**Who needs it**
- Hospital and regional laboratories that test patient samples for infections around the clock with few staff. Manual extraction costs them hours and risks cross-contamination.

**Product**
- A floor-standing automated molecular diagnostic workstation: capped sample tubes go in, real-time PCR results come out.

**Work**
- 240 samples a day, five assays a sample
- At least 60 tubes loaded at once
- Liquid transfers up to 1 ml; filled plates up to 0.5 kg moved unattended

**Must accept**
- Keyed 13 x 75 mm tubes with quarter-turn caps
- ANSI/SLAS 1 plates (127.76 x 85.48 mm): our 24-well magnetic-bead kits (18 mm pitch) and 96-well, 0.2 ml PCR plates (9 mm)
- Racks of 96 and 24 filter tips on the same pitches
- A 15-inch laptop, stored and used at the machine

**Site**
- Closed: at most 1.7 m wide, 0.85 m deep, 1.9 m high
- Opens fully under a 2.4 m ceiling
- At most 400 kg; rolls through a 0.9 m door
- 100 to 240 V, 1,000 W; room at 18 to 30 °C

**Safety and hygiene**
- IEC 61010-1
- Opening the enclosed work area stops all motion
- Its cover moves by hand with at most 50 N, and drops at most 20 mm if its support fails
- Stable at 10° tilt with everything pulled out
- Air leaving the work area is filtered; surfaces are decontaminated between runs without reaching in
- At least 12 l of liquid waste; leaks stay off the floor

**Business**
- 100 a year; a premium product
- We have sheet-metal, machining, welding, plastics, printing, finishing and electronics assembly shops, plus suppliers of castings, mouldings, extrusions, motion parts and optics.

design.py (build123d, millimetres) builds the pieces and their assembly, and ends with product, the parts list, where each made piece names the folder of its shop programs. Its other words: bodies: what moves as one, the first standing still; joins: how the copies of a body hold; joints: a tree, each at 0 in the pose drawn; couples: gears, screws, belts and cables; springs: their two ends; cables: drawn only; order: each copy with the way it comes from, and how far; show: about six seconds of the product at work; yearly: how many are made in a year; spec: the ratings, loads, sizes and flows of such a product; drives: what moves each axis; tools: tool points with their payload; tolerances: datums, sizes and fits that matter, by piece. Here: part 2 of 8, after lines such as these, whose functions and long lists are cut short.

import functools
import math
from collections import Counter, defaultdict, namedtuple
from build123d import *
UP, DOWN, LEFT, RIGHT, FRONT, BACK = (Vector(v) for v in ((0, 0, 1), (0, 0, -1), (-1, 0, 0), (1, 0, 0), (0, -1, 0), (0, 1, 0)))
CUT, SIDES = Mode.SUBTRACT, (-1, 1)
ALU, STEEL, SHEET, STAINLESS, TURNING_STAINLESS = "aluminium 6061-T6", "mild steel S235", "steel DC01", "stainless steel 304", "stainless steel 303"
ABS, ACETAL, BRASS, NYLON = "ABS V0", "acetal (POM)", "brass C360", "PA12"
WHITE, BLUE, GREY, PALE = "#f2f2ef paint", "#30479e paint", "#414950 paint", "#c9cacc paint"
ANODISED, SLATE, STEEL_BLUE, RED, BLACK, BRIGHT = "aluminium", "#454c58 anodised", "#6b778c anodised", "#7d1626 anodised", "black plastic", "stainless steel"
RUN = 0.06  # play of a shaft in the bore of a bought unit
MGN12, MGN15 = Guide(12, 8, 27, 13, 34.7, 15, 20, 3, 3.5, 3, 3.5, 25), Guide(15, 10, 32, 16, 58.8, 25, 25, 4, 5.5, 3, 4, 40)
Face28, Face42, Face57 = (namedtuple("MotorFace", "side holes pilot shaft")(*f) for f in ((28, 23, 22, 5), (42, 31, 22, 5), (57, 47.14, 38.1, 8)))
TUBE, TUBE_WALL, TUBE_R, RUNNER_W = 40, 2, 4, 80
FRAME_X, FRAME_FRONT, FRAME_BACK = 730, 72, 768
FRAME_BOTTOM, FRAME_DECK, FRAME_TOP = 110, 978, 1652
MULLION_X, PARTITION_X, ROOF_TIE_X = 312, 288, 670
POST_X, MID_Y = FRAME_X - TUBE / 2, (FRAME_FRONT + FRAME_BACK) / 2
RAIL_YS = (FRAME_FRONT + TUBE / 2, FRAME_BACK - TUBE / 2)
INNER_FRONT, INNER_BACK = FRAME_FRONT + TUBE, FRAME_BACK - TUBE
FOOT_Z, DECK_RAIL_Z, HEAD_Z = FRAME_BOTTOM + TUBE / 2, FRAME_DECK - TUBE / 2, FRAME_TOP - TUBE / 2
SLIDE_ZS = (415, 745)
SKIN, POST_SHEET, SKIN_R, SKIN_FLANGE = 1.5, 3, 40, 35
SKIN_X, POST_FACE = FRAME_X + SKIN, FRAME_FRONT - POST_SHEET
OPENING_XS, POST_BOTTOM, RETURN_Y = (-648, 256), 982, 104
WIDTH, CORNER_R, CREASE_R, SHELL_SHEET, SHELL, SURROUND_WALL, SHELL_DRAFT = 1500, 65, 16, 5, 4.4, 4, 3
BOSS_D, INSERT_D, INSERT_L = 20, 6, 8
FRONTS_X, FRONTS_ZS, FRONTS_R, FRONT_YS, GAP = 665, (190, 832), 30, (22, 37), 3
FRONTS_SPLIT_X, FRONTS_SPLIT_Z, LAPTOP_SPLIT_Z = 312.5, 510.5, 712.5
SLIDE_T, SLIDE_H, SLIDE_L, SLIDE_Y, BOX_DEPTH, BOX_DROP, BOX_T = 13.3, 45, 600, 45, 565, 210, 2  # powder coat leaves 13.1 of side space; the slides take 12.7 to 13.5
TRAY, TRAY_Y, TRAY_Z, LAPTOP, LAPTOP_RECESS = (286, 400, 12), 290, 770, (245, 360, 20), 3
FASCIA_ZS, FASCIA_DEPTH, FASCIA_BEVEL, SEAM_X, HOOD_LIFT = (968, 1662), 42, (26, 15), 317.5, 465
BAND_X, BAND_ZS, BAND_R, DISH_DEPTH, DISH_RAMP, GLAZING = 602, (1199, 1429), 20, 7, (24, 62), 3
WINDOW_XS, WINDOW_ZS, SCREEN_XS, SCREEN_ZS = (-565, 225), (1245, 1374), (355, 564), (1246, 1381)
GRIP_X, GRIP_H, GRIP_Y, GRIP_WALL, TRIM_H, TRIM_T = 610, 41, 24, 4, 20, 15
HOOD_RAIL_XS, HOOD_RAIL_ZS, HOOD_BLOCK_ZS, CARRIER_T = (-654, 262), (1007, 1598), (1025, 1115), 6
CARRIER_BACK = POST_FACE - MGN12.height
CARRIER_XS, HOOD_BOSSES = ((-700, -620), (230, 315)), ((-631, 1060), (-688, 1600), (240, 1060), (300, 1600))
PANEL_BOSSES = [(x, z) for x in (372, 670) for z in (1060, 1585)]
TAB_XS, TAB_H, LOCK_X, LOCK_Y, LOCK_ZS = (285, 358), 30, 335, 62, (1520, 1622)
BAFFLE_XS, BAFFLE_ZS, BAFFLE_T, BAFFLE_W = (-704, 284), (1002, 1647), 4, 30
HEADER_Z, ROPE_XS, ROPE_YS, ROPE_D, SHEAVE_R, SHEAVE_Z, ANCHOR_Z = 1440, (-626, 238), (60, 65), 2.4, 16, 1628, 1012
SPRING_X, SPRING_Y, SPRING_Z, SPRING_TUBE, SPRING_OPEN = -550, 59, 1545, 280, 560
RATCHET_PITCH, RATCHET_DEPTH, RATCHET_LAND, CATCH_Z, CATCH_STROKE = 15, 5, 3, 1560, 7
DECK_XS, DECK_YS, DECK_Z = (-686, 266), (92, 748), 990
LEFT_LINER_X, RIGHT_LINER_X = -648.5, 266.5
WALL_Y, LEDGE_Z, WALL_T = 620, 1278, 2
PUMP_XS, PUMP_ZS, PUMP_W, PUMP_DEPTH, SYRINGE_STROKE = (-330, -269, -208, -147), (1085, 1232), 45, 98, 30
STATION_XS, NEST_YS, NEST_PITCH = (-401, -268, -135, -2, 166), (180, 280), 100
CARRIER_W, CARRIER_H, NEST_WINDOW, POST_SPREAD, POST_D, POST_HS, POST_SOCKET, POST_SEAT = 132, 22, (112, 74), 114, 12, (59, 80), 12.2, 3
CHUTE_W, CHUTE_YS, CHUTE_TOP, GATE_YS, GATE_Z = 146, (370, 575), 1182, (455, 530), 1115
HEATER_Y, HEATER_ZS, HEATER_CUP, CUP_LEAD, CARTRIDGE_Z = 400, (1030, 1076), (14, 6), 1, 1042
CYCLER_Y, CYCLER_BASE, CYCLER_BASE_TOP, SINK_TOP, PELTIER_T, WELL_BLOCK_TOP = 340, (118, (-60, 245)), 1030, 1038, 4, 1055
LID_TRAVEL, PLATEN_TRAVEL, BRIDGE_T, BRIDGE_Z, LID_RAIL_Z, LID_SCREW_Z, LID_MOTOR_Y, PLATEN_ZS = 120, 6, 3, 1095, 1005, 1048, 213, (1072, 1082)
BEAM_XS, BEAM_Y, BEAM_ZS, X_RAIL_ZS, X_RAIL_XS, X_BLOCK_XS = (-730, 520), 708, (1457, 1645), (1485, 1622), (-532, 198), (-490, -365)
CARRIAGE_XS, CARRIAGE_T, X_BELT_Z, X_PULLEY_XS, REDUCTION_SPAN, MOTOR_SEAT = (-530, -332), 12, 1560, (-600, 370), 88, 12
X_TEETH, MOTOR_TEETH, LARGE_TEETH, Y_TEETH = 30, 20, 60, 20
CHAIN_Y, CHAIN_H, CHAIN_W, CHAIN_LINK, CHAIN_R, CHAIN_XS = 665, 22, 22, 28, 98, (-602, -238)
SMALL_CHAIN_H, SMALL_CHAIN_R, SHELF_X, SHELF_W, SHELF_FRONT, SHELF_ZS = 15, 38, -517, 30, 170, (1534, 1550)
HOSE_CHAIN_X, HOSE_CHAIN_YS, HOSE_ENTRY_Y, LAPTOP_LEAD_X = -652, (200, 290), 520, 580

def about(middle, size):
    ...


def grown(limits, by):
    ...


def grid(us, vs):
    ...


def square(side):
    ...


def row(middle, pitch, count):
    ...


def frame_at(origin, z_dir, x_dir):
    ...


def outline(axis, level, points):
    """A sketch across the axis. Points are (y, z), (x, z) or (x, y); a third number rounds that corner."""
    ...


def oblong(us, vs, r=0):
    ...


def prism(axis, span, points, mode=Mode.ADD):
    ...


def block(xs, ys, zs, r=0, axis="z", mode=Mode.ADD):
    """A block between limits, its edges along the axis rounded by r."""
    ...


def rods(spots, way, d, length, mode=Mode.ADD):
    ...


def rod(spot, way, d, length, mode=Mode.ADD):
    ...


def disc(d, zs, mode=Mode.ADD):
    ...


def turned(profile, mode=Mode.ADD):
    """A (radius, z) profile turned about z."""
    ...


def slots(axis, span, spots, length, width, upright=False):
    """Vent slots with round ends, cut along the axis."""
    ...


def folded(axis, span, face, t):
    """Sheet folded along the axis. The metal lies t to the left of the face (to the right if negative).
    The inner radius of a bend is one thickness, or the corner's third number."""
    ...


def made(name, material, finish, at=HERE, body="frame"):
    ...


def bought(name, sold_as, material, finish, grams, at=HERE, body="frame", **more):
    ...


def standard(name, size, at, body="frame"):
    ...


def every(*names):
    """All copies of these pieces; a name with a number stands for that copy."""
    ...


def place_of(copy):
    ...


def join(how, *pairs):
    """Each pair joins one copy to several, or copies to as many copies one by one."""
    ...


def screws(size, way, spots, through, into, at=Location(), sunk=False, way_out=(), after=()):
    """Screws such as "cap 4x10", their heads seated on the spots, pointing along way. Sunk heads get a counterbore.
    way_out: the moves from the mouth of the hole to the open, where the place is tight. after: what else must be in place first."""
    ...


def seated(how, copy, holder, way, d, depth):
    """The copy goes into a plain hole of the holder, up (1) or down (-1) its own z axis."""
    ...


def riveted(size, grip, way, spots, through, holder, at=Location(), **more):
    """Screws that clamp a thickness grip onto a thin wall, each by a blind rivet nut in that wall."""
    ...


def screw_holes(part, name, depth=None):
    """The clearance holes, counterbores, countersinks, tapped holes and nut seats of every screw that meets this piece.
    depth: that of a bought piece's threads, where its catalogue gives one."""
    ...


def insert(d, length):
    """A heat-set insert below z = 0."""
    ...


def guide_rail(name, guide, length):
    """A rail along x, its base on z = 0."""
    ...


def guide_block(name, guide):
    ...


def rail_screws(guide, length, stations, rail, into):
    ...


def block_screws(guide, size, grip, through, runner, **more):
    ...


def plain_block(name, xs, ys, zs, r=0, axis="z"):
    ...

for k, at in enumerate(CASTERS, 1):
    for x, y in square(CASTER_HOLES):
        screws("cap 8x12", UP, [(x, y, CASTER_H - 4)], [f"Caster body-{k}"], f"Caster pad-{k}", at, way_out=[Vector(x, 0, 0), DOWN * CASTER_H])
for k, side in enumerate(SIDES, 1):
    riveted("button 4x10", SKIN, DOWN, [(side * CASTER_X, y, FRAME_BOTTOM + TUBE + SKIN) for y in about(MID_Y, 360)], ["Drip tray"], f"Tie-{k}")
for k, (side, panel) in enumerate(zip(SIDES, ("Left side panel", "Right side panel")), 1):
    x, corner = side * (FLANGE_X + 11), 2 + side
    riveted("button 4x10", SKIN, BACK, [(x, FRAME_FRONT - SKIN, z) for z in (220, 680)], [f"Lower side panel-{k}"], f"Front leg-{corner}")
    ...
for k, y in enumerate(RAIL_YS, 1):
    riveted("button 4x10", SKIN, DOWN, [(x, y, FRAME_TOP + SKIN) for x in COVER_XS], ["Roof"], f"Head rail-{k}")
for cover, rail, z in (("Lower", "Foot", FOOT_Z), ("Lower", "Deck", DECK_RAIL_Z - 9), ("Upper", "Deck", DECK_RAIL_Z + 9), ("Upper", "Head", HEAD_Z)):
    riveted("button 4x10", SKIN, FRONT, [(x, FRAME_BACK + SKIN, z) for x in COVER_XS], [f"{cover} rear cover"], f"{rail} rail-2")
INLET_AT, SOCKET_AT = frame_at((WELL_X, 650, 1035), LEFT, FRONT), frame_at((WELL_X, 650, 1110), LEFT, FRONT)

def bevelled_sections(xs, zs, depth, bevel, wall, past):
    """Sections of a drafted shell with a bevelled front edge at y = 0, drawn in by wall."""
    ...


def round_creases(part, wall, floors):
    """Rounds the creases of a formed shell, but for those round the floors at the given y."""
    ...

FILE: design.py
def boss(length):
    """A bonded stand-off with the seat of a heat-set insert at z = 0."""
    with BuildPart() as part:
        seat, r = INSERT_D / 2, BOSS_D / 2
        turned([(0, -length), (r, -length), (r, -0.5), (r - 0.5, 0), (seat, 0), (seat, -INSERT_L - 5), (0, -INSERT_L - 5)])
    return part.part


HOOD_AT = Pos(0, 0, HOOD_LIFT)
SURROUND_BOSSES = [(x, 905) for x in (-POST_X, MULLION_X, POST_X)] + [(x, FOOT_Z - 1) for x in row(0, 450, 3)]
BOSSES = {"Surround": [frame_at((x, FRAME_FRONT, z), BACK, RIGHT) for x, z in SURROUND_BOSSES],
          "Panel": [frame_at((x, POST_FACE, z), BACK, RIGHT) for x, z in PANEL_BOSSES],
          "Hood": [HOOD_AT * frame_at((x, CARRIER_BACK - CARRIER_T, z), BACK, RIGHT) for x, z in HOOD_BOSSES]}


@made("Surround boss", ABS, "white plastic", BOSSES["Surround"])
def make_surround_boss():
    return boss(FRAME_FRONT - SURROUND_WALL)


@made("Panel boss", ABS, "white plastic", BOSSES["Panel"])
def make_panel_boss():
    return boss(POST_FACE - SHELL)


@made("Hood boss", ABS, "white plastic", BOSSES["Hood"], "hood")
def make_hood_boss():
    return boss(CARRIER_BACK - CARRIER_T - SHELL)


@standard("Insert", "INSERT M5x8", sum(BOSSES.values(), []), ["frame"] * 10 + ["hood"] * 4)
def make_insert():
    return insert(5, INSERT_L)


INSERTS = dict(zip(every("Surround boss", "Panel boss", "Hood boss"), every("Insert")))
join("press", *INSERTS.items())  # knurled and set hot
for k, ((x, z), holder) in enumerate(zip(SURROUND_BOSSES, every("Front leg") + ["Foot rail-1"] * 3), 1):
    screws("button 5x10", FRONT, [(x, FRAME_FRONT + TUBE_WALL, z)], [holder], INSERTS[f"Surround boss-{k}"], sunk=TUBE, way_out=[BACK * 25])


def blue_post(name, side, inner):
    """The front sheet beside the opening; its return covers the edge of the side panel."""
    outer, top = side * (SKIN_X + POST_SHEET), FRAME_TOP - SKIN_R
    with BuildPart() as part:
        folded("z", (POST_BOTTOM, top - 4), [(inner, POST_FACE), (outer, POST_FACE), (outer, RETURN_Y)], side * POST_SHEET)
        edge = outer - side * 8
        prism("y", (POST_FACE, FRAME_FRONT), [(inner, top - 10), (edge, top - 10), (edge, FRAME_TOP, SKIN_R - 4), (inner, FRAME_TOP)])
        for zs in ((1095, 1225), (1405, 1550)) if side > 0 else ():
            block((400, 645), about(FRAME_FRONT, 10), zs, 15, "y", CUT)  # cable windows
        screw_holes(part, name)
    return part.part


@made("Left post", SHEET, BLUE)
def make_left_post():
    return blue_post("Left post", -1, OPENING_XS[0])


@made("Bay front", SHEET, BLUE)
def make_bay_front():
    return blue_post("Bay front", 1, OPENING_XS[1])


@made("Seal strip", ABS, WHITE)
def make_seal_strip():
    with BuildPart() as part:
        prism("y", (POST_FACE - 10, POST_FACE), [(SEAM_X - 29, POST_BOTTOM + 2, 6), (SEAM_X, POST_BOTTOM + 2), (SEAM_X, 1423), (SEAM_X - 29, 1423, 6)])
    return part.part


for side, post, panel in zip(SIDES, ("Left post", "Bay front"), ("Left side panel", "Right side panel")):
    riveted("flat 4x12", SKIN + POST_SHEET, LEFT * side, [(side * (SKIN_X + POST_SHEET), RAIL_YS[0], z) for z in (1020, 1570)], [post, panel], f"Front post-{2 + side}")
riveted("flat 4x12", POST_SHEET, BACK, [(-POST_X, POST_FACE, z) for z in (1460, 1590)], ["Left post"], "Front post-1")
riveted("flat 4x12", POST_SHEET, BACK, [(PARTITION_X + 10, POST_FACE, z) for z in (1020, 1400)], ["Bay front"], "Front post-2")
join("glue", ("Seal strip", "Bay front"), ("Surround boss", "Surround"))

# ---------------------------------------------------------------- hood and screen panel


@functools.cache
def fascia_body(wall, past=0):
    """Hood and screen panel as one shape, dished round the black band; with wall, the forming tool."""
    (ramp_x, ramp_z), (low, high) = DISH_RAMP, BAND_ZS
    with BuildPart() as part:
        loft(bevelled_sections(about(0, WIDTH), FASCIA_ZS, FASCIA_DEPTH, FASCIA_BEVEL, wall, past), ruled=True)
        rim = oblong(about(0, 2 * (BAND_X + 2 + ramp_x)), (low - ramp_z, high + ramp_z), 2 * BAND_R)
        floor = oblong(about(0, 2 * (BAND_X + 2)), (low - 2, high + 2), BAND_R + 2)
        loft([outline("y", wall, rim), outline("y", wall + DISH_DEPTH, floor)], ruled=True, mode=CUT)
        round_creases(part, wall, (wall + DISH_DEPTH, FASCIA_DEPTH + past))
    return part.part


def seam(side):
    return SEAM_X + side * GAP / 2


def grip_notch(side):
    low = FASCIA_ZS[0]
    return [(side * (GRIP_X + 10), low - 10), (side * (GRIP_X - GRIP_H), low + GRIP_H, 15), (-side * WIDTH, low + GRIP_H), (-side * WIDTH, low - 10)]


def glazed_opening(xs, zs):
    return oblong(grown(xs, 6), grown(zs, 6), 7)


def fascia_shell(side, xs, zs):
    with BuildPart() as part:
        add(fascia_body(0))
        add(fascia_body(SHELL, 1), mode=CUT)
        block((seam(side), -side * WIDTH), (-1, 50), grown(FASCIA_ZS, 10), mode=CUT)
        prism("y", (-1, 50), grip_notch(side), CUT)
        prism("y", (0, 20), glazed_opening(xs, zs), CUT)
    return part.part


@made("Hood", ABS, WHITE, [HOOD_AT], "hood")
def make_hood():
    return fascia_shell(-1, WINDOW_XS, WINDOW_ZS)


@made("Screen panel", ABS, WHITE)
def make_screen_panel():
    with BuildPart() as part:
        add(fascia_shell(1, SCREEN_XS, SCREEN_ZS))
        rod(STOP_AT.position, FRONT, STOP_HOLE, POST_FACE + 1, CUT)
    return part.part


CHEEK_T = 4


def cheek(depth):
    """It closes a shell's open end."""
    (low, high), ramp, top = BAND_ZS, DISH_RAMP[1], FASCIA_ZS[1] - SHELL - 1
    with BuildPart() as part:
        dish = [(SHELL, low - ramp - 6), (SHELL + DISH_DEPTH + 0.5, low - 4), (SHELL + DISH_DEPTH + 0.5, high + 4), (SHELL, high + ramp + 6)]
        prism("x", (0, CHEEK_T), [(depth, 1026), (SHELL, 1026), *dish, (SHELL, top - 24), (FASCIA_BEVEL[1] + 4, top), (depth, top)])
    return part.part


@made("Seam cheek", ABS, WHITE, [Pos(seam(1), 0, 0)])
def make_seam_cheek():
    return cheek(FASCIA_DEPTH)


@made("Hood cheek", ABS, WHITE, [HOOD_AT * Pos(seam(-1) - CHEEK_T, 0, 0)], "hood")
def make_hood_cheek():  # reaches back to the carrier
    return cheek(CARRIER_BACK - CARRIER_T - 0.3)


GRIP_TOP = FASCIA_ZS[0] + GRIP_H
GRIP_SECTION = [(FASCIA_DEPTH, FASCIA_ZS[0]), (GRIP_Y, FASCIA_ZS[0]), (GRIP_Y, GRIP_TOP), (SHELL, GRIP_TOP), (SHELL, GRIP_TOP + 16), (SHELL + GRIP_WALL, GRIP_TOP + 16),
                (SHELL + GRIP_WALL, GRIP_TOP + GRIP_WALL), (GRIP_Y + GRIP_WALL, GRIP_TOP + GRIP_WALL), (GRIP_Y + GRIP_WALL, FASCIA_ZS[0] + GRIP_WALL), (FASCIA_DEPTH, FASCIA_ZS[0] + GRIP_WALL)]


def grip(side):
    """The finger recess: a profile behind the notch in the shell, mitred at its outer end."""
    end, low = side * (GRIP_X - 1), FASCIA_ZS[0]
    with BuildPart() as part:
        prism("x", (end, seam(side)), GRIP_SECTION)
        prism("y", (0, 50), [(end, low), (end, low + 70), (end - side * 70, low + 70)], CUT)
    return part.part


def trim(side):
    end, low, post = side * (GRIP_X - 2), FASCIA_ZS[0], seam(side) + side * 19
    with BuildPart() as part:
        prism("y", (GRIP_Y - TRIM_T, GRIP_Y), [(end, low, 1), (seam(side), low), (seam(side), GRIP_TOP - 0.5), (post, GRIP_TOP - 0.5), (post, low + TRIM_H, 4), (end - side * TRIM_H, low + TRIM_H)])
    return part.part


def band(side, xs, zs):
    with BuildPart() as part:
        ys, end = (DISH_DEPTH - GLAZING, DISH_DEPTH), side * BAND_X
        prism("y", ys, [(seam(side), BAND_ZS[0]), (end, BAND_ZS[0], BAND_R), (end, BAND_ZS[1], BAND_R), (seam(side), BAND_ZS[1])])
        block(xs, ys, zs, 2, "y", CUT)
    return part.part


@made("Hood grip", ABS, WHITE, [HOOD_AT], "hood")
def make_hood_grip():
    return grip(-1)


@made("Panel grip", ABS, WHITE)
def make_panel_grip():
    return grip(1)


@made("Hood trim", ALU, ANODISED, [HOOD_AT], "hood")
def make_hood_trim():
    return trim(-1)


@bought("Edge strip", "self-adhesive closed-cell EPDM strip 20 x 8", "foam", "black rubber", 20, [HOOD_AT], "hood")
def make_edge_strip():  # cushions the hood's lower edge, and stays clear of the sill
    front, low = GRIP_Y - TRIM_T, FASCIA_ZS[0]
    with BuildPart() as part:
        block((4 - GRIP_X, seam(-1)), (front, front + 20), (low - 8, low))
    return part.part


@made("Panel trim", ALU, ANODISED)
def make_panel_trim():
    return trim(1)


@made("Window frame", "acrylic", BLACK, [HOOD_AT], "hood")
def make_window_frame():
    return band(-1, WINDOW_XS, WINDOW_ZS)


@made("Screen bezel", "acrylic", BLACK)
def make_screen_bezel():
    return band(1, SCREEN_XS, SCREEN_ZS)


@made("Window pane", "acrylic", "clear", [HOOD_AT], "hood")
def make_window_pane():  # a UV-blocking grade
    with BuildPart() as part:
        block(grown(WINDOW_XS, 22), (DISH_DEPTH + SHELL, DISH_DEPTH + SHELL + GLAZING), grown(WINDOW_ZS, 22), 8, "y")
    return part.part


COMPUTER = "panel computer with 10.1 inch touch screen, 24 V 25 W"
SCREEN_MIDDLE = (sum(SCREEN_XS) / 2, sum(SCREEN_ZS) / 2)


@bought("Panel computer", COMPUTER, "aluminium", BLACK, 1700)
def make_panel_computer():
    return plain_block("Panel computer", grown(SCREEN_XS, 18), (DISH_DEPTH + SHELL + 2, POST_FACE), grown(SCREEN_ZS, 16), 6, "y")


@bought("Touch glass", COMPUTER, "glass", "#2c4c66 plastic", 200)
def make_touch_glass():
    with BuildPart() as part:
        block(grown(SCREEN_XS, 3), (DISH_DEPTH + 0.5, DISH_DEPTH + SHELL + 2), grown(SCREEN_ZS, 3), 5, "y")
    return part.part


STOP_AT, STOP_BOX, STOP_CAP, STOP_HOLE = frame_at((600, POST_FACE, 1060), FRONT, RIGHT), (64, 50), (40, 62, 87), 44


@bought("Stop button", "emergency stop button 40 mm in a housing, twist to release, two positively opened contacts", "PA6", "#c4202c plastic", 150, [STOP_AT])
def make_stop_button():  # stands on the steel behind the screen panel, which is painted yellow round it
    (side, deep), (cap, foot, top) = STOP_BOX, STOP_CAP
    with BuildPart() as part:
        block(about(0, side), about(0, side), (0, deep), 4)
        disc(22, (deep, foot))
        disc(cap, (foot, top))
        fillet(part.faces().sort_by(Axis.Z)[-1].edges(), 5)
        screw_holes(part, "Stop button")
    return part.part


screws("button 4x8", UP, [(x, y, -POST_SHEET) for x, y in square(44)], ["Bay front"], "Stop button", STOP_AT)
screws("button 4x8", FRONT, [(SCREEN_MIDDLE[0] + x, FRAME_FRONT, SCREEN_MIDDLE[1] + z) for x, z in square(75)], ["Bay front"], "Panel computer")  # VESA 75
for k, (x, z) in enumerate(PANEL_BOSSES, 1):
    screws("button 5x12", FRONT, [(x, FRAME_FRONT, z)], ["Bay front"], INSERTS[f"Panel boss-{k}"], way_out=[BACK * 60, UP * (FRAME_TOP + 30 - z)] * (x < 500))
# ABS on ABS takes methacrylate; glazing and trims take elastic polyurethane
join("glue", *((name, "Hood") for name in ("Hood boss", "Hood cheek", "Hood grip", "Window frame", "Window pane")), ("Hood trim", "Hood grip"))
join("glue", ("Touch glass", "Panel computer"))  # optically bonded, as sold
join("glue", *((name, "Screen panel") for name in ("Panel boss", "Seam cheek", "Panel grip", "Screen bezel")), ("Panel trim", "Panel grip"))


@bought("Hood rail", "linear guide MGN12C", "steel", BRIGHT, 390, [frame_at((x, POST_FACE, HOOD_RAIL_ZS[0]), FRONT, UP) for x in HOOD_RAIL_XS])
def make_hood_rail():
    return guide_rail("Hood rail", MGN12, HOOD_RAIL_ZS[1] - HOOD_RAIL_ZS[0])


@bought("Hood block", "linear guide MGN12C", "steel", BRIGHT, 34, [HOOD_AT * frame_at((x, POST_FACE, z), FRONT, UP) for x, z in grid(HOOD_RAIL_XS, HOOD_BLOCK_ZS)], "hood")
def make_hood_block():
    return guide_block("Hood block", MGN12)


def hood_carrier(name, xs, top, teeth=()):
    with BuildPart() as part:
        prism("y", (CARRIER_BACK - CARRIER_T, CARRIER_BACK), [(xs[0], BAFFLE_ZS[0], 4), (xs[1], BAFFLE_ZS[0], 4), *top, (xs[0], BAFFLE_ZS[1], 4), *teeth])
        screw_holes(part, name)
    return part.part


@made("Left carrier", ALU, ANODISED, [HOOD_AT], "hood")
def make_left_carrier():
    return hood_carrier("Left carrier", CARRIER_XS[0], [(CARRIER_XS[0][1], BAFFLE_ZS[1], 4)])


@made("Right carrier", ALU, ANODISED, [HOOD_AT], "hood")
def make_right_carrier():
    top, edge = FASCIA_ZS[1] - 2, CARRIER_XS[1][0]
    gap = [(0, 0), (RATCHET_DEPTH, 0), (RATCHET_DEPTH, -RATCHET_LAND), (0, RATCHET_LAND - RATCHET_PITCH)]
    teeth = [(edge + x, CATCH_Z + 0.5 - drop + z) for drop in range(0, HOOD_LIFT + 1, RATCHET_PITCH) for x, z in gap]
    return hood_carrier("Right carrier", CARRIER_XS[1], [(CARRIER_XS[1][1], top, 4), (TAB_XS[0], top, 4), (TAB_XS[0], BAFFLE_ZS[1], 1)], teeth)


# Baffles and pile strips close the gap behind the shut hood at its top and both sides against UV light, air and fingers
@made("Top baffle", ALU, ANODISED, [HOOD_AT], "hood")
def make_top_baffle():
    return plain_block("Top baffle", BAFFLE_XS, (CARRIER_BACK - BAFFLE_W, CARRIER_BACK), (BAFFLE_ZS[1], BAFFLE_ZS[1] + BAFFLE_T))


SIDE_BAFFLE_X = BAFFLE_XS[0] - BAFFLE_T - 0.5


@made("Side baffle", ABS, WHITE, [HOOD_AT * Pos(SIDE_BAFFLE_X, 0, 0)], "hood")
def make_side_baffle():
    low, top = BAFFLE_ZS[0], BAFFLE_ZS[1] + BAFFLE_T
    with BuildPart() as part:
        prism("x", (0, BAFFLE_T), [(CARRIER_BACK, low - 20), (24, low - 20), (SHELL, low + 4), (SHELL, top - 26), (24, top), (CARRIER_BACK, top)])
    return part.part


@bought("Baffle tape", "self-adhesive EPDM foam tape 12 x 10", "foam", "black rubber", 12, [HOOD_AT], "hood")
def make_baffle_tape():  # drawn as the shell squeezes it
    with BuildPart() as part:
        block((BAFFLE_XS[0] + 14, BAFFLE_XS[1]), (FASCIA_DEPTH - 13, FASCIA_DEPTH - 1), (BAFFLE_ZS[1] + BAFFLE_T, BAFFLE_ZS[1] + BAFFLE_T + 7.3))
    return part.part


PILE_STRIP = "self-adhesive pile strip 4 x 13 with centre fin, {} long"


@bought("Top pile strip", PILE_STRIP.format(BAFFLE_XS[1] - BAFFLE_XS[0]), "felt", "black rubber", 12, [HOOD_AT], "hood")
def make_top_pile_strip():
    return plain_block("Top pile strip", BAFFLE_XS, (CARRIER_BACK, POST_FACE), (BAFFLE_ZS[1], BAFFLE_ZS[1] + BAFFLE_T))


@bought("Side pile strip", PILE_STRIP.format(BAFFLE_ZS[1] - BAFFLE_ZS[0]), "felt", "black rubber", 8, [HOOD_AT * Pos(x, 0, 0) for x in (SIDE_BAFFLE_X, BAFFLE_XS[1] - BAFFLE_T)], "hood")
def make_side_pile_strip():
    return plain_block("Side pile strip", (0, BAFFLE_T), (CARRIER_BACK, POST_FACE), BAFFLE_ZS)


@made("Lock tab", ALU, WHITE, [HOOD_AT], "hood")
def make_lock_tab():
    with BuildPart() as part:
        block(TAB_XS, (CARRIER_BACK, POST_FACE - 1), (FASCIA_ZS[1] - TAB_H, FASCIA_ZS[1]), 2, "y")
        screw_holes(part, "Lock tab")
    return part.part


@made("Lock pin", TURNING_STAINLESS, BRIGHT, [HOOD_AT * Pos(LOCK_X, LOCK_Y, FASCIA_ZS[1] - TAB_H)], "hood")
def make_lock_pin():
    collar = LOCK_ZS[1] - FASCIA_ZS[1] + TAB_H + 1.5  # the buffers stop the hood before the collar meets the lock
    with BuildPart() as part:
        groove = [(2.5, -24), (1.8, -24), (1.8, -20), (2.5, -20)]  # for the lock's bolt
        turned([(0, -29), (1.5, -29), (2.5, -27), *groove, (2.5, collar), (5.5, collar), (5.5, 0), (0, 0)])
        screw_holes(part, "Lock pin")
    return part.part


@bought("Hood lock", "solenoid interlock with two safety contacts, 24 V 5 W", "PA6", BLACK, 180)
def make_hood_lock():
    with BuildPart() as part:
        block(about(LOCK_X, 30), (48, POST_FACE), LOCK_ZS, 2, "y")
        rod((LOCK_X, LOCK_Y, LOCK_ZS[1]), DOWN, 6, 22, CUT)
        screw_holes(part, "Hood lock")
    return part.part


# The bolt's bevel lets the hood rise. Its coil is wired beside the lock's, and draws it back only while the key on the screen is held.
CATCH, CATCH_AT, CATCH_BODY, CATCH_LEAD_X = "solenoid latch, bevelled bolt sprung out, stroke 7, holds 2 kN, 24 V 5 W", Pos(CARRIER_XS[1][0], 0, CATCH_Z), ((-54, -2), 24, 40), -42
BOLT_YS, BOLT_ZS, BOLT_L = about(CARRIER_BACK - CARRIER_T / 2, 5), (-10, 0), 22


@bought("Catch body", CATCH, "steel", "zinc steel", 140, [CATCH_AT])
def make_catch_body():
    xs, deep, high = CATCH_BODY
    with BuildPart() as part:
        block(xs, (POST_FACE - deep, POST_FACE), about(sum(BOLT_ZS) / 2, high), 2, "y")
        block((-BOLT_L - CATCH_STROKE, 0), grown(BOLT_YS, RUN / 2), grown(BOLT_ZS, RUN / 2), mode=CUT)
        rod((CATCH_LEAD_X, POST_FACE, 0), BACK, 8, POST_SHEET + 1)
        screw_holes(part, "Catch body")
    return part.part

@bought("Catch bolt", CATCH, "steel", BRIGHT, 10, [CATCH_AT], "hood catch")
def make_catch_bolt():
    (low, high), nose = BOLT_ZS, RATCHET_DEPTH - 0.5
    with BuildPart() as part:
        prism("y", BOLT_YS, [(-BOLT_L, low), (0, low), (nose, high - 2), (nose, high), (-BOLT_L, high)])
    return part.part


@made("Rope anchor", TURNING_STAINLESS, BRIGHT, [HOOD_AT * frame_at((x, CARRIER_BACK, ANCHOR_Z), BACK, RIGHT) for x in ROPE_XS], "hood")
def make_rope_anchor():
    with BuildPart() as part:
        turned([(0, 0), (5, 0), (5, 2), (3.5, 2), (3.5, 10.5), (5, 10.5), (5, 12), (0, 12)])
        screw_holes(part, "Rope anchor")
    return part.part


@made("Header", SHEET, BLUE)
def make_header():
    with BuildPart() as part:
        folded("x", grown(OPENING_XS, -1), [(POST_FACE, FRAME_TOP), (POST_FACE, HEADER_Z)], POST_SHEET)
        folded("x", grown(OPENING_XS, -8), [(POST_FACE, HEADER_Z + 10), (POST_FACE, HEADER_Z - 8), (POST_FACE + 32, HEADER_Z - 8)], POST_SHEET)
        rods([(x, POST_FACE, z + HOOD_LIFT) for x, z in HOOD_BOSSES[::2]], BACK, 14, POST_SHEET, CUT)  # for the driver
        rod((CATCH_AT * Pos(CATCH_LEAD_X, POST_FACE, 0)).position, BACK, 9, POST_SHEET, CUT)
        screw_holes(part, "Header")
    return part.part


SHEAVES = [(ROPE_XS[0] + SHEAVE_R, SHEAVE_Z), (ROPE_XS[1] - SHEAVE_R, SHEAVE_Z), (ROPE_XS[0] + 3 * SHEAVE_R, SPRING_Z + 2 * SHEAVE_R)]
SHEAVE_W = 12


def sheave_profile():
    root, rim = SHEAVE_R - ROPE_D / 2 - 0.3, SHEAVE_R + 1
    grooves = [point for y in ROPE_YS[::-1] for point in ((rim, POST_FACE - y - 1.8), (root, POST_FACE - y - 1.5), (root, POST_FACE - y + 1.5), (rim, POST_FACE - y + 1.8))]
    return [(0, 0), (5, 0), (5, 1), (rim, 1), *grooves, (rim, SHEAVE_W), (0, SHEAVE_W)]


@bought("Sheave", "two-groove wire rope sheave 34 mm with ball bearing", "steel", BRIGHT, 30, [frame_at((x, POST_FACE, z), FRONT, RIGHT) for x, z in SHEAVES])
def make_sheave():
    with BuildPart() as part:
        turned(sheave_profile())
        screw_holes(part, "Sheave")
    return part.part


KEEPER, KEEPER_ANGLES = (4, 14), ((30, 130, 195), (5, 55), (200, 265))


@standard("Rope keeper", "ISO2338 4x14", [frame_at((x, FRAME_FRONT, z), FRONT, RIGHT) * Rot(0, 0, angle) * Pos(SHEAVE_R + 4, 0, 0) for (x, z), angles in zip(SHEAVES, KEEPER_ANGLES) for angle in angles])
def make_rope_keeper():  # stands 1 off the sheave's rim, so that a slack rope stays in its groove
    with BuildPart() as part:
        disc(KEEPER[0], (0, KEEPER[1]))
        chamfer(part.edges().filter_by(GeomType.CIRCLE), 0.4)
    return part.part


# The ropes halve the spring's force: 70 to 84 N against the hood's 76 N, and 30 N of friction keep it wherever it is left
GAS_SPRING = "friction gas spring 8/18, 140 to 168 N, friction 60 N, stroke 240, with guarded rope sheave"
SPRING_AT = Pos(SPRING_X, SPRING_Y, SPRING_Z)


@bought("Gas spring tube", GAS_SPRING, "steel", "black paint", 260, [SPRING_AT])
def make_gas_spring_tube():
    with BuildPart() as part:
        rod((0, 0, 0), RIGHT, 18, SPRING_TUBE)
        for x in (30, SPRING_TUBE - 30):
            block(about(x, 16), (4, POST_FACE - SPRING_Y), (-34, 6))
        block((SPRING_TUBE - 8, SPRING_TUBE), (-2, 9), (-20, 0))  # the lug for the ropes' threaded ends, which set their lengths
        rod((8, 0, 0), RIGHT, 8 + RUN, SPRING_TUBE, CUT)
        screw_holes(part, "Gas spring tube")
    return part.part


@bought("Gas spring rod", GAS_SPRING, "steel", "chrome", 150, [SPRING_AT], "balance")
def make_gas_spring_rod():
    with BuildPart() as part:
        rod((SPRING_TUBE - 30, 0, 0), RIGHT, 8, SPRING_OPEN - SPRING_TUBE + 8)
        block((SPRING_OPEN - 30, SPRING_OPEN - 20), (-8, 5), about(0, 12))
        block((SPRING_OPEN - 30, SPRING_OPEN + SHEAVE_R + 7), (-8, -3), about(0, 2 * SHEAVE_R + 10), 4, "y")
        rods([(Pos(SPRING_OPEN, -3, 0) * Rot(0, angle, 0) * Pos(SHEAVE_R + 3.4, 0, 0)).position for angle in (-65, 0, 65)], BACK, KEEPER[0], 11.5)
        rod((SPRING_OPEN, -3, 0), BACK, 2 * SHEAVE_R - ROPE_D - 0.6, 11.5)
    return part.part


for k, (post, carrier) in enumerate((("Left post", "Left carrier"), ("Bay front", "Right carrier")), 1):
    rail_screws(MGN12, 8, row(295, 125, 5), f"Hood rail-{k}", post)
    screws("cap 4x12", BACK, [(ROPE_XS[k - 1], CARRIER_BACK - CARRIER_T, ANCHOR_Z)], [carrier], f"Rope anchor-{k}", HOOD_AT)
    for n in (2 * k - 1, 2 * k):
        block_screws(MGN12, "cap 3x8", CARRIER_T - 1, [carrier], f"Hood block-{n}", sunk=True)  # 3 of the thread's 3.5
        screws("button 5x16", FRONT, [(HOOD_BOSSES[n - 1][0], CARRIER_BACK, HOOD_BOSSES[n - 1][1])], [carrier], INSERTS[f"Hood boss-{n}"], HOOD_AT, way_out=[BACK * 60, DOWN * 250, FRONT * 200] * (n % 2))
    riveted("button 5x25", SHEAVE_W + POST_SHEET, BACK, [(SHEAVES[k - 1][0], POST_FACE - SHEAVE_W, SHEAVE_Z)], [f"Sheave-{k}", "Header"], "Head rail-1")
riveted("button 5x20", SHEAVE_W, BACK, [(SHEAVES[2][0], POST_FACE - SHEAVE_W, SHEAVES[2][1])], ["Sheave-3"], "Header")
riveted("button 5x12", POST_SHEET, BACK, [(x, POST_FACE, HEAD_Z) for x in (-350, -50)], ["Header"], "Head rail-1")
riveted("cap 4x14", POST_FACE - SPRING_Y - 4, BACK, [(x, 4, -27) for x in (30, SPRING_TUBE - 30)], ["Gas spring tube"], "Header", SPRING_AT)
screws("cap 4x12", FRONT, [(x, CARRIER_BACK + 6.5, FASCIA_ZS[1] - TAB_H / 2) for x in (293, 307)], ["Lock tab"], "Right carrier", HOOD_AT, sunk=True)
riveted("cap 4x30", POST_FACE - 48, BACK, [(LOCK_X, 48, z) for z in (1535, 1585)], ["Hood lock"], "Bay front")
riveted("cap 4x35", CATCH_BODY[1], BACK, [(x, POST_FACE - CATCH_BODY[1], z) for x, z in grid((-30, -10), about(sum(BOLT_ZS) / 2, 28))], ["Catch body"], "Header", CATCH_AT)
for pin in every("Rope keeper"):
    seated("press", pin, "Header", 1, KEEPER[0], POST_SHEET)
screws("cap 3x20", DOWN, [(0, 0, 15.5)], ["Lock tab"], "Lock pin", place_of("Lock pin-1"), sunk=15)
for carrier, xs in zip(("Left carrier", "Right carrier"), CARRIER_XS):
    screws("button 3x10", DOWN, [(xs[0] + x, CARRIER_BACK - CARRIER_T / 2, BAFFLE_ZS[1] + BAFFLE_T) for x in (14, 42)], ["Top baffle"], carrier, HOOD_AT)
join("glue", ("Edge strip", "Hood trim"), ("Side baffle", "Hood"), ("Baffle tape", "Top baffle"), ("Top pile strip", "Top baffle"), ("Side pile strip-1", "Side baffle"), ("Side pile strip-2", "Right carrier"))

# ---------------------------------------------------------------- drawers

RUNNER_X = FRAME_X - RUNNER_W
BAYS = {"wide": (-RUNNER_X, MULLION_X - TUBE / 2), "narrow": (MULLION_X + TUBE / 2, RUNNER_X)}
DRAWERS = {"lower drawer": ("wide", 0), "upper drawer": ("wide", 1), "bottle drawer": ("narrow", 0), "laptop drawer": ("narrow", 1)}
DRAWER_AT = {name: Pos(sum(BAYS[bay]) / 2, FRONT_YS[1], SLIDE_ZS[level]) for name, (bay, level) in DRAWERS.items()}
SLIDES = [frame_at((x, SLIDE_Y, SLIDE_ZS[level]), way, BACK) for bay, level in DRAWERS.values() for x, way in zip(BAYS[bay], (RIGHT, LEFT))]
SLIDE, SLIDE_FIXINGS, BOX_FIXINGS = "telescopic slide 600 mm, full extension, push to open, 45 kg", (110, 540), (60, 480)


@bought("Slide channel", SLIDE, "steel", "zinc steel", 520, SLIDES)
def make_slide_channel():
    with BuildPart() as part:
        block((0, SLIDE_L), about(0, SLIDE_H), (0, 10))
        block((0, SLIDE_L - 2), about(0, SLIDE_H - 10), (1.5, 10), mode=CUT)
        screw_holes(part, "Slide channel")
    return part.part


@bought("Slide bar", SLIDE, "steel", "zinc steel", 330, SLIDES, [name for name in DRAWERS for _ in SIDES])
def make_slide_bar():
    with BuildPart() as part:
        block((0, SLIDE_L - 2), about(0, SLIDE_H - 10 - RUN), (4.5, SLIDE_T))
        rods([(x, 0, 0) for x in SLIDE_FIXINGS], UP, 12, SLIDE_T, CUT)
        screw_holes(part, "Slide bar")
    return part.part


BOX_HALVES, BOX_TOP, BOX_RETURN = {bay: (right - left) / 2 - SLIDE_T for bay, (left, right) in BAYS.items()}, 16, 30


# Where the reagent hoses and the laptop's cable come into their boxes
HOSE_CHAIN_Z = FRAME_BOTTOM + TUBE + SKIN
HOSE_ENTRY = frame_at((BAYS["wide"][0] + SLIDE_T + BOX_T, HOSE_ENTRY_Y, HOSE_CHAIN_Z + SMALL_CHAIN_H / 2 + 2 * SMALL_CHAIN_R), RIGHT, BACK)
LAPTOP_ENTRY = frame_at((LAPTOP_LEAD_X, FRONT_YS[1] + BOX_DEPTH, SLIDE_ZS[1]), BACK, RIGHT)


def drawer_box(name, bay, drop, end_h, entry=None, d=0):
    """The sides of a deep box turn in at the top, where they carry its front."""
    half, relief = BOX_HALVES[bay], 2.5 * BOX_T
    with BuildPart() as part:
        folded("y", (relief, BOX_DEPTH - relief), [(-half, BOX_TOP), (-half, -drop), (half, -drop), (half, BOX_TOP)], BOX_T)
        folded("x", about(0, 2 * (half - relief)), [(0, end_h - drop), (0, -drop), (BOX_DEPTH, -drop), (BOX_DEPTH, end_h - drop)], BOX_T)
        for side in SIDES if drop == BOX_DROP else ():
            folded("z", (-40, BOX_TOP), [(side * half, 20), (side * half, 0), (side * (half - BOX_RETURN), 0)], -side * BOX_T)
        if entry:
            rod(entry.position, -Plane(entry).z_dir, d, BOX_T, CUT)
        screw_holes(part, name)
    return part.part


@made("Wide box", SHEET, PALE, [DRAWER_AT["lower drawer"], DRAWER_AT["upper drawer"]], ["lower drawer", "upper drawer"])
def make_wide_box():  # sealant closes the lower one's corners, and rubber plugs close the holes in its floor that only the upper one needs
    return drawer_box("Wide box", "wide", BOX_DROP, 120, DRAWER_AT["lower drawer"].inverse() * HOSE_ENTRY, 32)


@made("Bottle box", SHEET, PALE, [DRAWER_AT["bottle drawer"]], "bottle drawer")
def make_bottle_box():  # holds 19 l; its corners and rivet nuts are closed with sealant
    return drawer_box("Bottle box", "narrow", BOX_DROP, 120)


LAPTOP_DROP = 23


@made("Laptop box", SHEET, "#8d959b paint", [DRAWER_AT["laptop drawer"]], "laptop drawer")
def make_laptop_box():
    return drawer_box("Laptop box", "narrow", LAPTOP_DROP, 42, DRAWER_AT["laptop drawer"].inverse() * LAPTOP_ENTRY, 10)


def drawer_front(name, side, zs):
    """A flush front; the corner that lies in a corner of the surround is round."""
    outer, inner = side * FRONTS_X, FRONTS_SPLIT_X + side * GAP / 2
    low, high = (FRONTS_R if z in FRONTS_ZS else 2 for z in zs)
    with BuildPart() as part:
        prism("y", FRONT_YS, [(inner, zs[0], 2), (outer, zs[0], low), (outer, zs[1], high), (inner, zs[1], 2)])
        fillet(part.faces().sort_by(Axis.Y)[0].edges(), 1.5)
        screw_holes(part, name)
    return part.part


@made("Lower front", ABS, WHITE, body="lower drawer")
def make_lower_front():
    return drawer_front("Lower front", -1, (FRONTS_ZS[0], FRONTS_SPLIT_Z - GAP / 2))


@made("Upper front", ABS, WHITE, body="upper drawer")
def make_upper_front():
    return drawer_front("Upper front", -1, (FRONTS_SPLIT_Z + GAP / 2, FRONTS_ZS[1]))


@made("Bottle front", ABS, WHITE, body="bottle drawer")
def make_bottle_front():
    return drawer_front("Bottle front", 1, (FRONTS_ZS[0], LAPTOP_SPLIT_Z - GAP / 2))


@made("Laptop front", ABS, WHITE, body="laptop drawer")
def make_laptop_front():
    return drawer_front("Laptop front", 1, (LAPTOP_SPLIT_Z + GAP / 2, FRONTS_ZS[1]))


SWIVEL, SWIVEL_AT = "friction turntable 120 mm with stops at 0 and 90 degrees", Pos(sum(BAYS["narrow"]) / 2, TRAY_Y, TRAY_Z)
SWIVEL_FOOT = SLIDE_ZS[1] - LAPTOP_DROP + BOX_T - TRAY_Z


@bought("Swivel foot", SWIVEL, "aluminium", BLACK, 250, [SWIVEL_AT], "laptop drawer")
def make_swivel_foot():
    with BuildPart() as part:
        disc(90, (SWIVEL_FOOT, -12))
        disc(40, (-12, -4))
        screw_holes(part, "Swivel foot")
    return part.part


@bought("Swivel plate", SWIVEL, "aluminium", BLACK, 150, [SWIVEL_AT], "laptop tray")
def make_swivel_plate():
    with BuildPart() as part:
        disc(120, (-12, 0))
        disc(40 + RUN, (-12, -4), CUT)
        screw_holes(part, "Swivel plate")
    return part.part


@made("Laptop tray", ABS, WHITE, [SWIVEL_AT], "laptop tray")
def make_laptop_tray():
    with BuildPart() as part:
        block(about(0, TRAY[0]), about(0, TRAY[1]), (0, TRAY[2]), 20)
        block(about(0, LAPTOP[0] + 1), about(0, LAPTOP[1] + 1), (TRAY[2] - LAPTOP_RECESS, TRAY[2]), 10, mode=CUT)
        screw_holes(part, "Laptop tray")
    return part.part


@bought("Laptop", "laptop computer, 15 inch", "ABS", "#26292e plastic", 1800, [SWIVEL_AT * Pos(0, 0, TRAY[2] - LAPTOP_RECESS)], "laptop tray")
def make_laptop():
    with BuildPart() as part:
        block(about(0, LAPTOP[0]), about(0, LAPTOP[1]), (0, LAPTOP[2]), 10)
    return part.part


BOXES = every("Wide box", "Bottle box", "Laptop box")
RUNNERS = ["Side runner-1", "Middle runner-1", "Side runner-2", "Middle runner-2", "Middle runner-1", "Side runner-3", "Middle runner-2", "Side runner-4"]
for k, (at, runner) in enumerate(zip(SLIDES, RUNNERS)):
    riveted("button 4x10", 1.5, DOWN, [(x, 0, 1.5) for x in SLIDE_FIXINGS], [f"Slide channel-{k + 1}"], runner, at, way_out=[(at * Pos(0, 0, 10)).position - at.position, FRONT * SLIDE_L])
    screws("button 4x8", DOWN, [(x, 0, SLIDE_T + BOX_T) for x in BOX_FIXINGS], [BOXES[k // 2]], f"Slide bar-{k + 1}", at, way_out=[FRONT * 25, UP * 120, BACK * 800] * (k > 5))
for (name, (bay, _)), box in zip(DRAWERS.items(), BOXES):
    low = about(0, 760 if bay == "wide" else 220)
    spots = grid(low, [5]) if box == "Laptop box-1" else grid(low, [25 - BOX_DROP]) + grid(about(0, 2 * BOX_HALVES[bay] - BOX_RETURN - 4), [0])
    screws("tapping 4.2x13", FRONT, [(x, BOX_T, z) for x, z in spots], [box], name.split()[0].capitalize() + " front", DRAWER_AT[name])
screws("button 4x8", UP, [(x, y, SWIVEL_FOOT - BOX_T) for x, y in square(50)], ["Laptop box"], "Swivel foot", SWIVEL_AT)
screws("flat 4x16", DOWN, [(x, y, TRAY[2] - LAPTOP_RECESS) for x, y in square(70)], ["Laptop tray"], "Swivel plate", SWIVEL_AT)
join("rests", ("Laptop", "Laptop tray"))


# ---------------------------------------------------------------- deck, liners and pumps

CYCLER_AT, MAGNET_AT, HEATER_AT = Pos(STATION_XS[4], CYCLER_Y, 0), Pos(STATION_XS[1], NEST_YS[1], 0), Pos(STATION_XS[1], HEATER_Y, 0)
CABLE_HOLES = {"mains": (-590, 650), "network": (-562, 650), "chain": (-540, 700), "pumps": (-400, 690), "hoses": (-95, 700), "heater": (STATION_XS[1], HEATER_Y + 80),
               "cycler left": (STATION_XS[4] - 40, 690), "cycler right": (STATION_XS[4] + 40, 690), "reader": (-622, 215)}
CYCLER_HOLES, CYCLER_HOLE_Z, HOSE_Z, LEDGE_HOLE, FILLER_HOLE = ("cycler left", "cycler right"), 1046, 1246, (-626, CHAIN_Y), (-290, DECK_Z + 48)
DECK_HOLES = {d: [Pos(*spot, DECK_Z) for name, spot in CABLE_HOLES.items() if (name in ("chain", *CYCLER_HOLES)) == (d == 32)] for d in (20, 32)}
HEATER_LEAD, PROBE_LEAD = (-12, LID_TRAVEL + 52), (-30, -55)  # where the platen's lead leaves the cycler's lid, and that of the block's thermistor its base
SINK_WINDOW, PROBE_LEAD_D, CHUTE_X = (100, 88), 4.5, STATION_XS[3]
CHUTE_WINDOW = (about(CHUTE_X, CHUTE_W - 10), grown(CHUTE_YS, -12))
RESERVOIR_AT, RESERVOIR, TROUGH, TROUGH_YS = Pos(STATION_XS[0] + 10, 490, DECK_Z), (150, 70, 58), (130, 14, 35), row(0, 21, 3)
WASTE_AT, WASTE_BLOCK, WASTE_TROUGH = Pos(-140, 490, DECK_Z), (120, 30, 58), 104
DRAIN_AT = WASTE_AT * frame_at((0, 0, 0), DOWN, RIGHT)
# A gutter rings the work area, and a second the pumps and hoses; the mains corner lies outside both. They drain down the tip chute into its bin
GUTTER, UPSTAND, GUTTER_XS, GUTTER_YS = (6, 4), 15, (-644, -505, 257), (109.5, 596, 727)
GUTTERS = [[corner[:2] for corner in ring + ring[:1]] for ring in (oblong(GUTTER_XS[::2], GUTTER_YS[:2]), oblong(GUTTER_XS[1:], GUTTER_YS[1:]))]
GUTTERS += [[(x, GUTTER_YS[1]), (x, CHUTE_WINDOW[1][1] - GUTTER[0])] for x in about(CHUTE_X, 50)]


@made("Deck plate", ALU, ANODISED)
def make_deck_plate():
    zs = (FRAME_DECK, DECK_Z)
    with BuildPart() as part:
        block(DECK_XS, DECK_YS, zs, 3)
        block(*CHUTE_WINDOW, zs, 10, mode=CUT)
        block(about(STATION_XS[4], SINK_WINDOW[0]), about(CYCLER_Y, SINK_WINDOW[1]), zs, 7, mode=CUT)
        for d, places in {**DECK_HOLES, 18: [DRAIN_AT]}.items():
            rods([at.position for at in places], DOWN, d, 12, CUT)
        rod((STATION_XS[1], NEST_YS[1], DECK_Z), DOWN, Face28.pilot + 0.2, 12, CUT)
        rod((CYCLER_AT * Pos(*PROBE_LEAD, DECK_Z)).position, DOWN, PROBE_LEAD_D, 12, CUT)
        with BuildSketch(Plane.XY.offset(DECK_Z)):
            for start, end in (leg for way in GUTTERS for leg in zip(way, way[1:])):
                SlotCenterPoint((Vector(start) + Vector(end)) / 2, end, GUTTER[0])
        extrude(amount=-GUTTER[1], mode=CUT)
        screw_holes(part, "Deck plate")
    return part.part


for k, y in enumerate((DECK_YS[0] + 8, DECK_YS[1] - 10), 1):
    riveted("cap 6x16", DECK_Z - 6.5 - FRAME_DECK, DOWN, [(x, y, DECK_Z - 6.5) for x in (-590, -200, 235)], ["Deck plate"], f"Deck rail-{k}", sunk=True)


@made("Left liner", SHEET, PALE)
def make_left_liner():
    x, back, top = LEFT_LINER_X, INNER_BACK - 2, FRAME_TOP - TUBE
    with BuildPart() as part:
        prism("x", (x - SKIN, x), [(FRAME_FRONT + 4, DECK_Z + 12), (back, DECK_Z + 12), (back, BEAM_ZS[0] - 2), (BEAM_Y - 2, BEAM_ZS[0] - 2, 2), (BEAM_Y - 2, top - 6), (FRAME_FRONT + 4, top - 6)])
        folded("y", (INNER_FRONT + 8, 590), [(x - 30, top), (x, top), (x, DECK_Z), (x - 30, DECK_Z)], -SKIN)
        block(about(x, 10), about(INLET_AT.position.Y, 46), (DECK_Z, SOCKET_AT.position.Z + 22), 6, "x", CUT)  # the inlet and the plugs reach through, behind the pump wall
        screw_holes(part, "Left liner")
    return part.part


# The filter fan draws from the chamber and keeps it below the room's pressure; its clean air leaves by the bay's vents. The right liner, its head
# and a tape under the roof part chamber from bay, and a seal on the bin's lid shuts the tip chute off from the base
FILTER_YS, FILTER_ZS, LINER_TOP, BELT_SLOT = (290, 550), (1080, 1340), FRAME_TOP - TUBE - 2, (30, 5)
LAMP_HOLE = frame_at((RIGHT_LINER_X + 2 * SKIN, 127, 1622), RIGHT, BACK)


@made("Right liner", SHEET, PALE)
def make_right_liner():
    x, low, cut = RIGHT_LINER_X, BEAM_ZS[0] - 0.5, BEAM_Y - 0.5
    with BuildPart() as part:
        prism("x", (x, x + SKIN), [(FRAME_FRONT + 4, DECK_Z - 10), (FRAME_BACK - 4, DECK_Z - 10), (FRAME_BACK - 4, low), (cut, low), (cut, LINER_TOP), (FRAME_FRONT + 4, LINER_TOP)])
        slots("x", about(x, 10), grid([cut], about(X_BELT_Z, 2 * pulley_radius(X_TEETH))), *BELT_SLOT)
        slots("x", about(x, 10), grid([sum(FILTER_YS) / 2], row(sum(FILTER_ZS) / 2, 20, 9)), 180, 8)
        screw_holes(part, "Right liner")
    return part.part


@made("Liner head", SHEET, PALE)
def make_liner_head():  # goes in from above, between the head rails
    x, top = RIGHT_LINER_X + SKIN, BEAM_ZS[1]
    with BuildPart() as part:
        folded("y", (INNER_FRONT + 0.5, BEAM_Y - 0.5), [(x, LINER_TOP - 22), (x, top), (x + 18, top)], -SKIN)
        rod(LAMP_HOLE.position, LEFT, 16, SKIN, CUT)
        screw_holes(part, "Liner head")
    return part.part


@bought("Roof tape", "self-adhesive EPDM foam tape 12 x 10", "foam", "black rubber", 8)
def make_roof_tape():  # runs on over the beam; drawn as the roof squeezes it
    return plain_block("Roof tape", about(RIGHT_LINER_X + 12, 12), (INNER_FRONT, INNER_BACK), (BEAM_ZS[1], FRAME_TOP))


@made("Rear liner", SHEET, "#77736f paint")
def make_rear_liner():
    return plain_block("Rear liner", (DECK_XS[0], RIGHT_LINER_X - 3), (INNER_BACK, INNER_BACK + SKIN), (LEDGE_Z - 30, BEAM_ZS[0] + 22), 2, "y")


@bought("Filter fan", "HEPA H14 exhaust filter unit with fan, 24 V 20 W", "aluminium", PALE, 3200)
def make_filter_fan():
    x = RIGHT_LINER_X + SKIN
    with BuildPart() as part:
        block((x, x + 130), FILTER_YS, FILTER_ZS, 6, "x")
        block((x, x + 10), grown(FILTER_YS, -30), grown(FILTER_ZS, -30), mode=CUT)
        rod((x + 130, sum(FILTER_YS) / 2, sum(FILTER_ZS) / 2), LEFT, 150, 25, CUT)
        screw_holes(part, "Filter fan")
    return part.part


WALL_XS, PUMP_PITCH, BAY_ZS = (LEFT_LINER_X + 1, RIGHT_LINER_X - 3), PUMP_XS[1] - PUMP_XS[0], (1062, 1256)
BLANK_XS = [x - 4 * PUMP_PITCH for x in PUMP_XS]
PUMP_OPENING = ((BLANK_XS[0] - PUMP_PITCH / 2, PUMP_XS[-1] + PUMP_PITCH / 2), grown(BAY_ZS, 0.5))


# The holes for cables and hoses by diameter, each at its hidden side
WALL_HOLES = {32: [frame_at((*LEDGE_HOLE, LEDGE_Z - WALL_T), DOWN, RIGHT), *(frame_at((CABLE_HOLES[name][0], WALL_Y + WALL_T, CYCLER_HOLE_Z), BACK, RIGHT) for name in CYCLER_HOLES)],
              16: [frame_at((FILLER_HOLE[0], WALL_Y + WALL_T, FILLER_HOLE[1]), BACK, RIGHT)]}


@made("Pump wall", SHEET, PALE)
def make_pump_wall():
    with BuildPart() as part:
        folded("x", WALL_XS, [(WALL_Y - 22, DECK_Z + WALL_T), (WALL_Y, DECK_Z + WALL_T), (WALL_Y, LEDGE_Z), (INNER_BACK, LEDGE_Z), (INNER_BACK, LEDGE_Z - 26)], -WALL_T)
        block(PUMP_OPENING[0], about(WALL_Y, 10), PUMP_OPENING[1], mode=CUT)
        for d, places in WALL_HOLES.items():
            for at in places:
                rod(at.position, -Plane(at).z_dir, d, WALL_T, CUT)
        screw_holes(part, "Pump wall")
    return part.part


PUMP_Y = WALL_Y + WALL_T
PUMPS = [Pos(x, PUMP_Y, 0) for x in PUMP_XS]
PUMP, VALVE_Z, BARREL_ZS = "syringe pump with stepper motor and three-way valve, 1 ml, 30 mm stroke, RS-485, 24 V 1.5 A", 1203, (1140, 1190)


@made("Pump frame", SHEET, PALE)
def make_pump_frame():
    ys = (PUMP_Y, PUMP_Y + POST_SHEET)
    with BuildPart() as part:
        block(grown(PUMP_OPENING[0], 22), ys, grown(BAY_ZS, 12), 3, "y")
        block(grown(PUMP_OPENING[0], -4), ys, grown(PUMP_ZS, 3), 2, "y", CUT)
        rods([(x, PUMP_Y, HOSE_Z) for x in PUMP_XS], BACK, 10, POST_SHEET, CUT)
        screw_holes(part, "Pump frame")
    return part.part


@made("Blank plate", SHEET, PALE, [Pos(x, PUMP_Y, 0) for x in BLANK_XS])
def make_blank_plate():
    return plain_block("Blank plate", about(0, PUMP_PITCH - 1), (-WALL_T, 0), BAY_ZS, 1, "y")


@made("Pump plate", SHEET, PALE, PUMPS)
def make_pump_plate():
    with BuildPart() as part:
        block(about(0, PUMP_PITCH - 1), (-WALL_T, 0), BAY_ZS, 1, "y")
        block(about(0, PUMP_W - 3), (-WALL_T, 0), grown(PUMP_ZS, -10), 1, "y", CUT)
        rod((0, 0, HOSE_Z), FRONT, 10, WALL_T, CUT)
        screw_holes(part, "Pump plate")
    return part.part


def grommet(hole, length=2 * WALL_T, inner=None, collar=1):
    """Its collar stands on z = 0."""
    r, inside = hole / 2, (inner or hole - 2.5) / 2
    with BuildPart() as part:
        turned([(inside, collar), (r + 1, collar), (r + 1, 0), (r, 0), (r, -length), (inside, -length)])
    return part.part


@bought("Small grommet", "grommet for a 10 mm hole", "rubber EPDM", "black rubber", 0.4, [at * frame_at((0, -WALL_T, HOSE_Z), FRONT, RIGHT) for at in PUMPS]
        + [LAPTOP_ENTRY], ["frame"] * len(PUMPS) + ["laptop drawer"])
def make_small_grommet():
    return grommet(10, WALL_T + POST_SHEET + 1)


@bought("Middle grommet", "grommet for a 16 mm hole", "rubber EPDM", "black rubber", 0.6, [*WALL_HOLES[16], LAMP_HOLE])
def make_middle_grommet():
    return grommet(16)


@bought("Large grommet", "grommet for a 32 mm hole", "rubber EPDM", "black rubber", 1.2, WALL_HOLES[32] + [HOSE_ENTRY], ["frame"] * 3 + ["lower drawer"])
def make_large_grommet():
    return grommet(32)


# The deck's grommets seal in their holes, and their sleeves stand above any spill
SLEEVED = "sleeve grommet for a {} mm hole, 15 high"


@bought("Deck grommet", SLEEVED.format(20), "rubber EPDM", "black rubber", 3, DECK_HOLES[20][1:])
def make_deck_grommet():
    return grommet(20, DECK_Z - FRAME_DECK + 1, collar=UPSTAND)


@bought("Wide deck grommet", SLEEVED.format(32), "rubber EPDM", "black rubber", 5, DECK_HOLES[32])
def make_wide_deck_grommet():
    return grommet(32, DECK_Z - FRAME_DECK + 1, collar=UPSTAND)


@bought("Mains gland", "push-in cable gland IP67 for a 20 mm hole and an 8 mm cable", "rubber EPDM", "black rubber", 9, DECK_HOLES[20][:1])
def make_mains_gland():
    return grommet(20, DECK_Z - FRAME_DECK + 1, MAINS, UPSTAND)


@bought("Pump body", PUMP, "aluminium", "black paint", 820, PUMPS)
def make_pump_body():
    with BuildPart() as part:
        block(about(0, PUMP_W), (0, PUMP_DEPTH), PUMP_ZS)
        block(about(0, 6 + RUN), (0, 12), (BARREL_ZS[0] - 14 - SYRINGE_STROKE, BARREL_ZS[0]), mode=CUT)
        screw_holes(part, "Pump body")
    return part.part


@bought("Pump valve", PUMP, "PTFE", "#9a9ca3 plastic", 60, PUMPS)
def make_pump_valve():
    with BuildPart() as part:
        rod((0, 0, VALVE_Z), FRONT, 26, 22)
        rod((0, -14, BARREL_ZS[0]), UP, 8, VALVE_Z - BARREL_ZS[0])
        rod((0, -14, BARREL_ZS[1] - 10), UP, 11, 8)
        rod((0, -14, BARREL_ZS[0]), UP, 4 + RUN, SYRINGE_STROKE + 8, CUT)
    return part.part

@bought("Pump plunger", PUMP, STAINLESS, BRIGHT, 30, PUMPS, [f"syringe {k}" for k in (1, 2, 3, 4)])
def make_pump_plunger():
    top = BARREL_ZS[0] - 1
    with BuildPart() as part:
        block(about(0, 6), (-10, 11), (top - 12, top))
        rod((0, -14, top - 20), UP, 14, 20)
        rod((0, -14, top), UP, 4, SYRINGE_STROKE + 8)
    return part.part


screws("button 4x10", DOWN, [(LEFT_LINER_X - 18, y, DECK_Z + SKIN) for y in (200, 540)], ["Left liner"], "Deck plate")
riveted("button 4x10", SKIN, UP, [(LEFT_LINER_X - 18, y, FRAME_TOP - TUBE - SKIN) for y in (250, 540)], ["Left liner"], "Tie-6")
for holder, y in zip(("Front post-2", "Rear post-2"), (RAIL_YS[0] + 6, RAIL_YS[1])):
    riveted("button 4x10", SKIN, RIGHT, [(RIGHT_LINER_X, y, z) for z in (1100, 1380)], ["Right liner"], holder)
screws("button 4x10", RIGHT, [(RIGHT_LINER_X, y, z) for y, z in grid(grown(FILTER_YS, -14), grown(FILTER_ZS, -14))], ["Right liner"], "Filter fan")
riveted("button 4x10", SKIN, LEFT, [(RIGHT_LINER_X + 2 * SKIN, y, LINER_TOP - 12) for y in row(MID_Y, 240, 3)], ["Liner head"], "Right liner")
join("glue", ("Roof tape", "Liner head"))
join("press", *zip(every("Small grommet"), every("Pump plate", "Laptop box")), *zip(every("Middle grommet"), ("Pump wall", "Liner head")),
     *((name, "Deck plate") for name in ("Deck grommet", "Wide deck grommet", "Mains gland")), *zip(every("Large grommet"), ["Pump wall"] * 3 + ["Wide box-1"]))  # each has a lip behind the hole
screws("button 4x10", DOWN, [(x, WALL_Y - 13, DECK_Z + WALL_T) for x in (-560, -200, 60)], ["Pump wall"], "Deck plate")
riveted("button 4x10", SKIN, FRONT, [(x, INNER_BACK + SKIN, LEDGE_Z - 17) for x in (-500, -50, 200)], ["Rear liner"], "Pump wall")
screws("button 3x6", BACK, [(x, WALL_Y, z) for x, z in grid(grown(PUMP_OPENING[0], 12), (1134, 1234))], ["Pump wall"], "Pump frame")
for plate in every("Blank plate", "Pump plate"):
    screws("button 3x6", BACK, [(x, -WALL_T, z) for x, z in ((-25, HOSE_Z + 2), (25, HOSE_Z + 2), (0, BAY_ZS[0] + 8))], [plate], "Pump frame", place_of(plate))
for k, at in enumerate(PUMPS, 1):
    screws("button 3x6", BACK, [(side * 17, -WALL_T, z) for side, z in zip(SIDES, grown(PUMP_ZS, -4))], [f"Pump plate-{k}"], f"Pump body-{k}", at)

# ---------------------------------------------------------------- stations and labware

LEVELS = [DECK_Z + POST_HS[tall] for tall in (0, 0, 1, 1, 1)]
STATIONS = [Pos(x, NEST_YS[0], z) for x, z in zip(STATION_XS, LEVELS)]
NESTS = [2, 2, 2, 1, 1]
POSTS = [grid(about(0, POST_SPREAD), [NEST_PITCH * (k - 0.5) for k in range(nests + 1)]) for nests in NESTS]
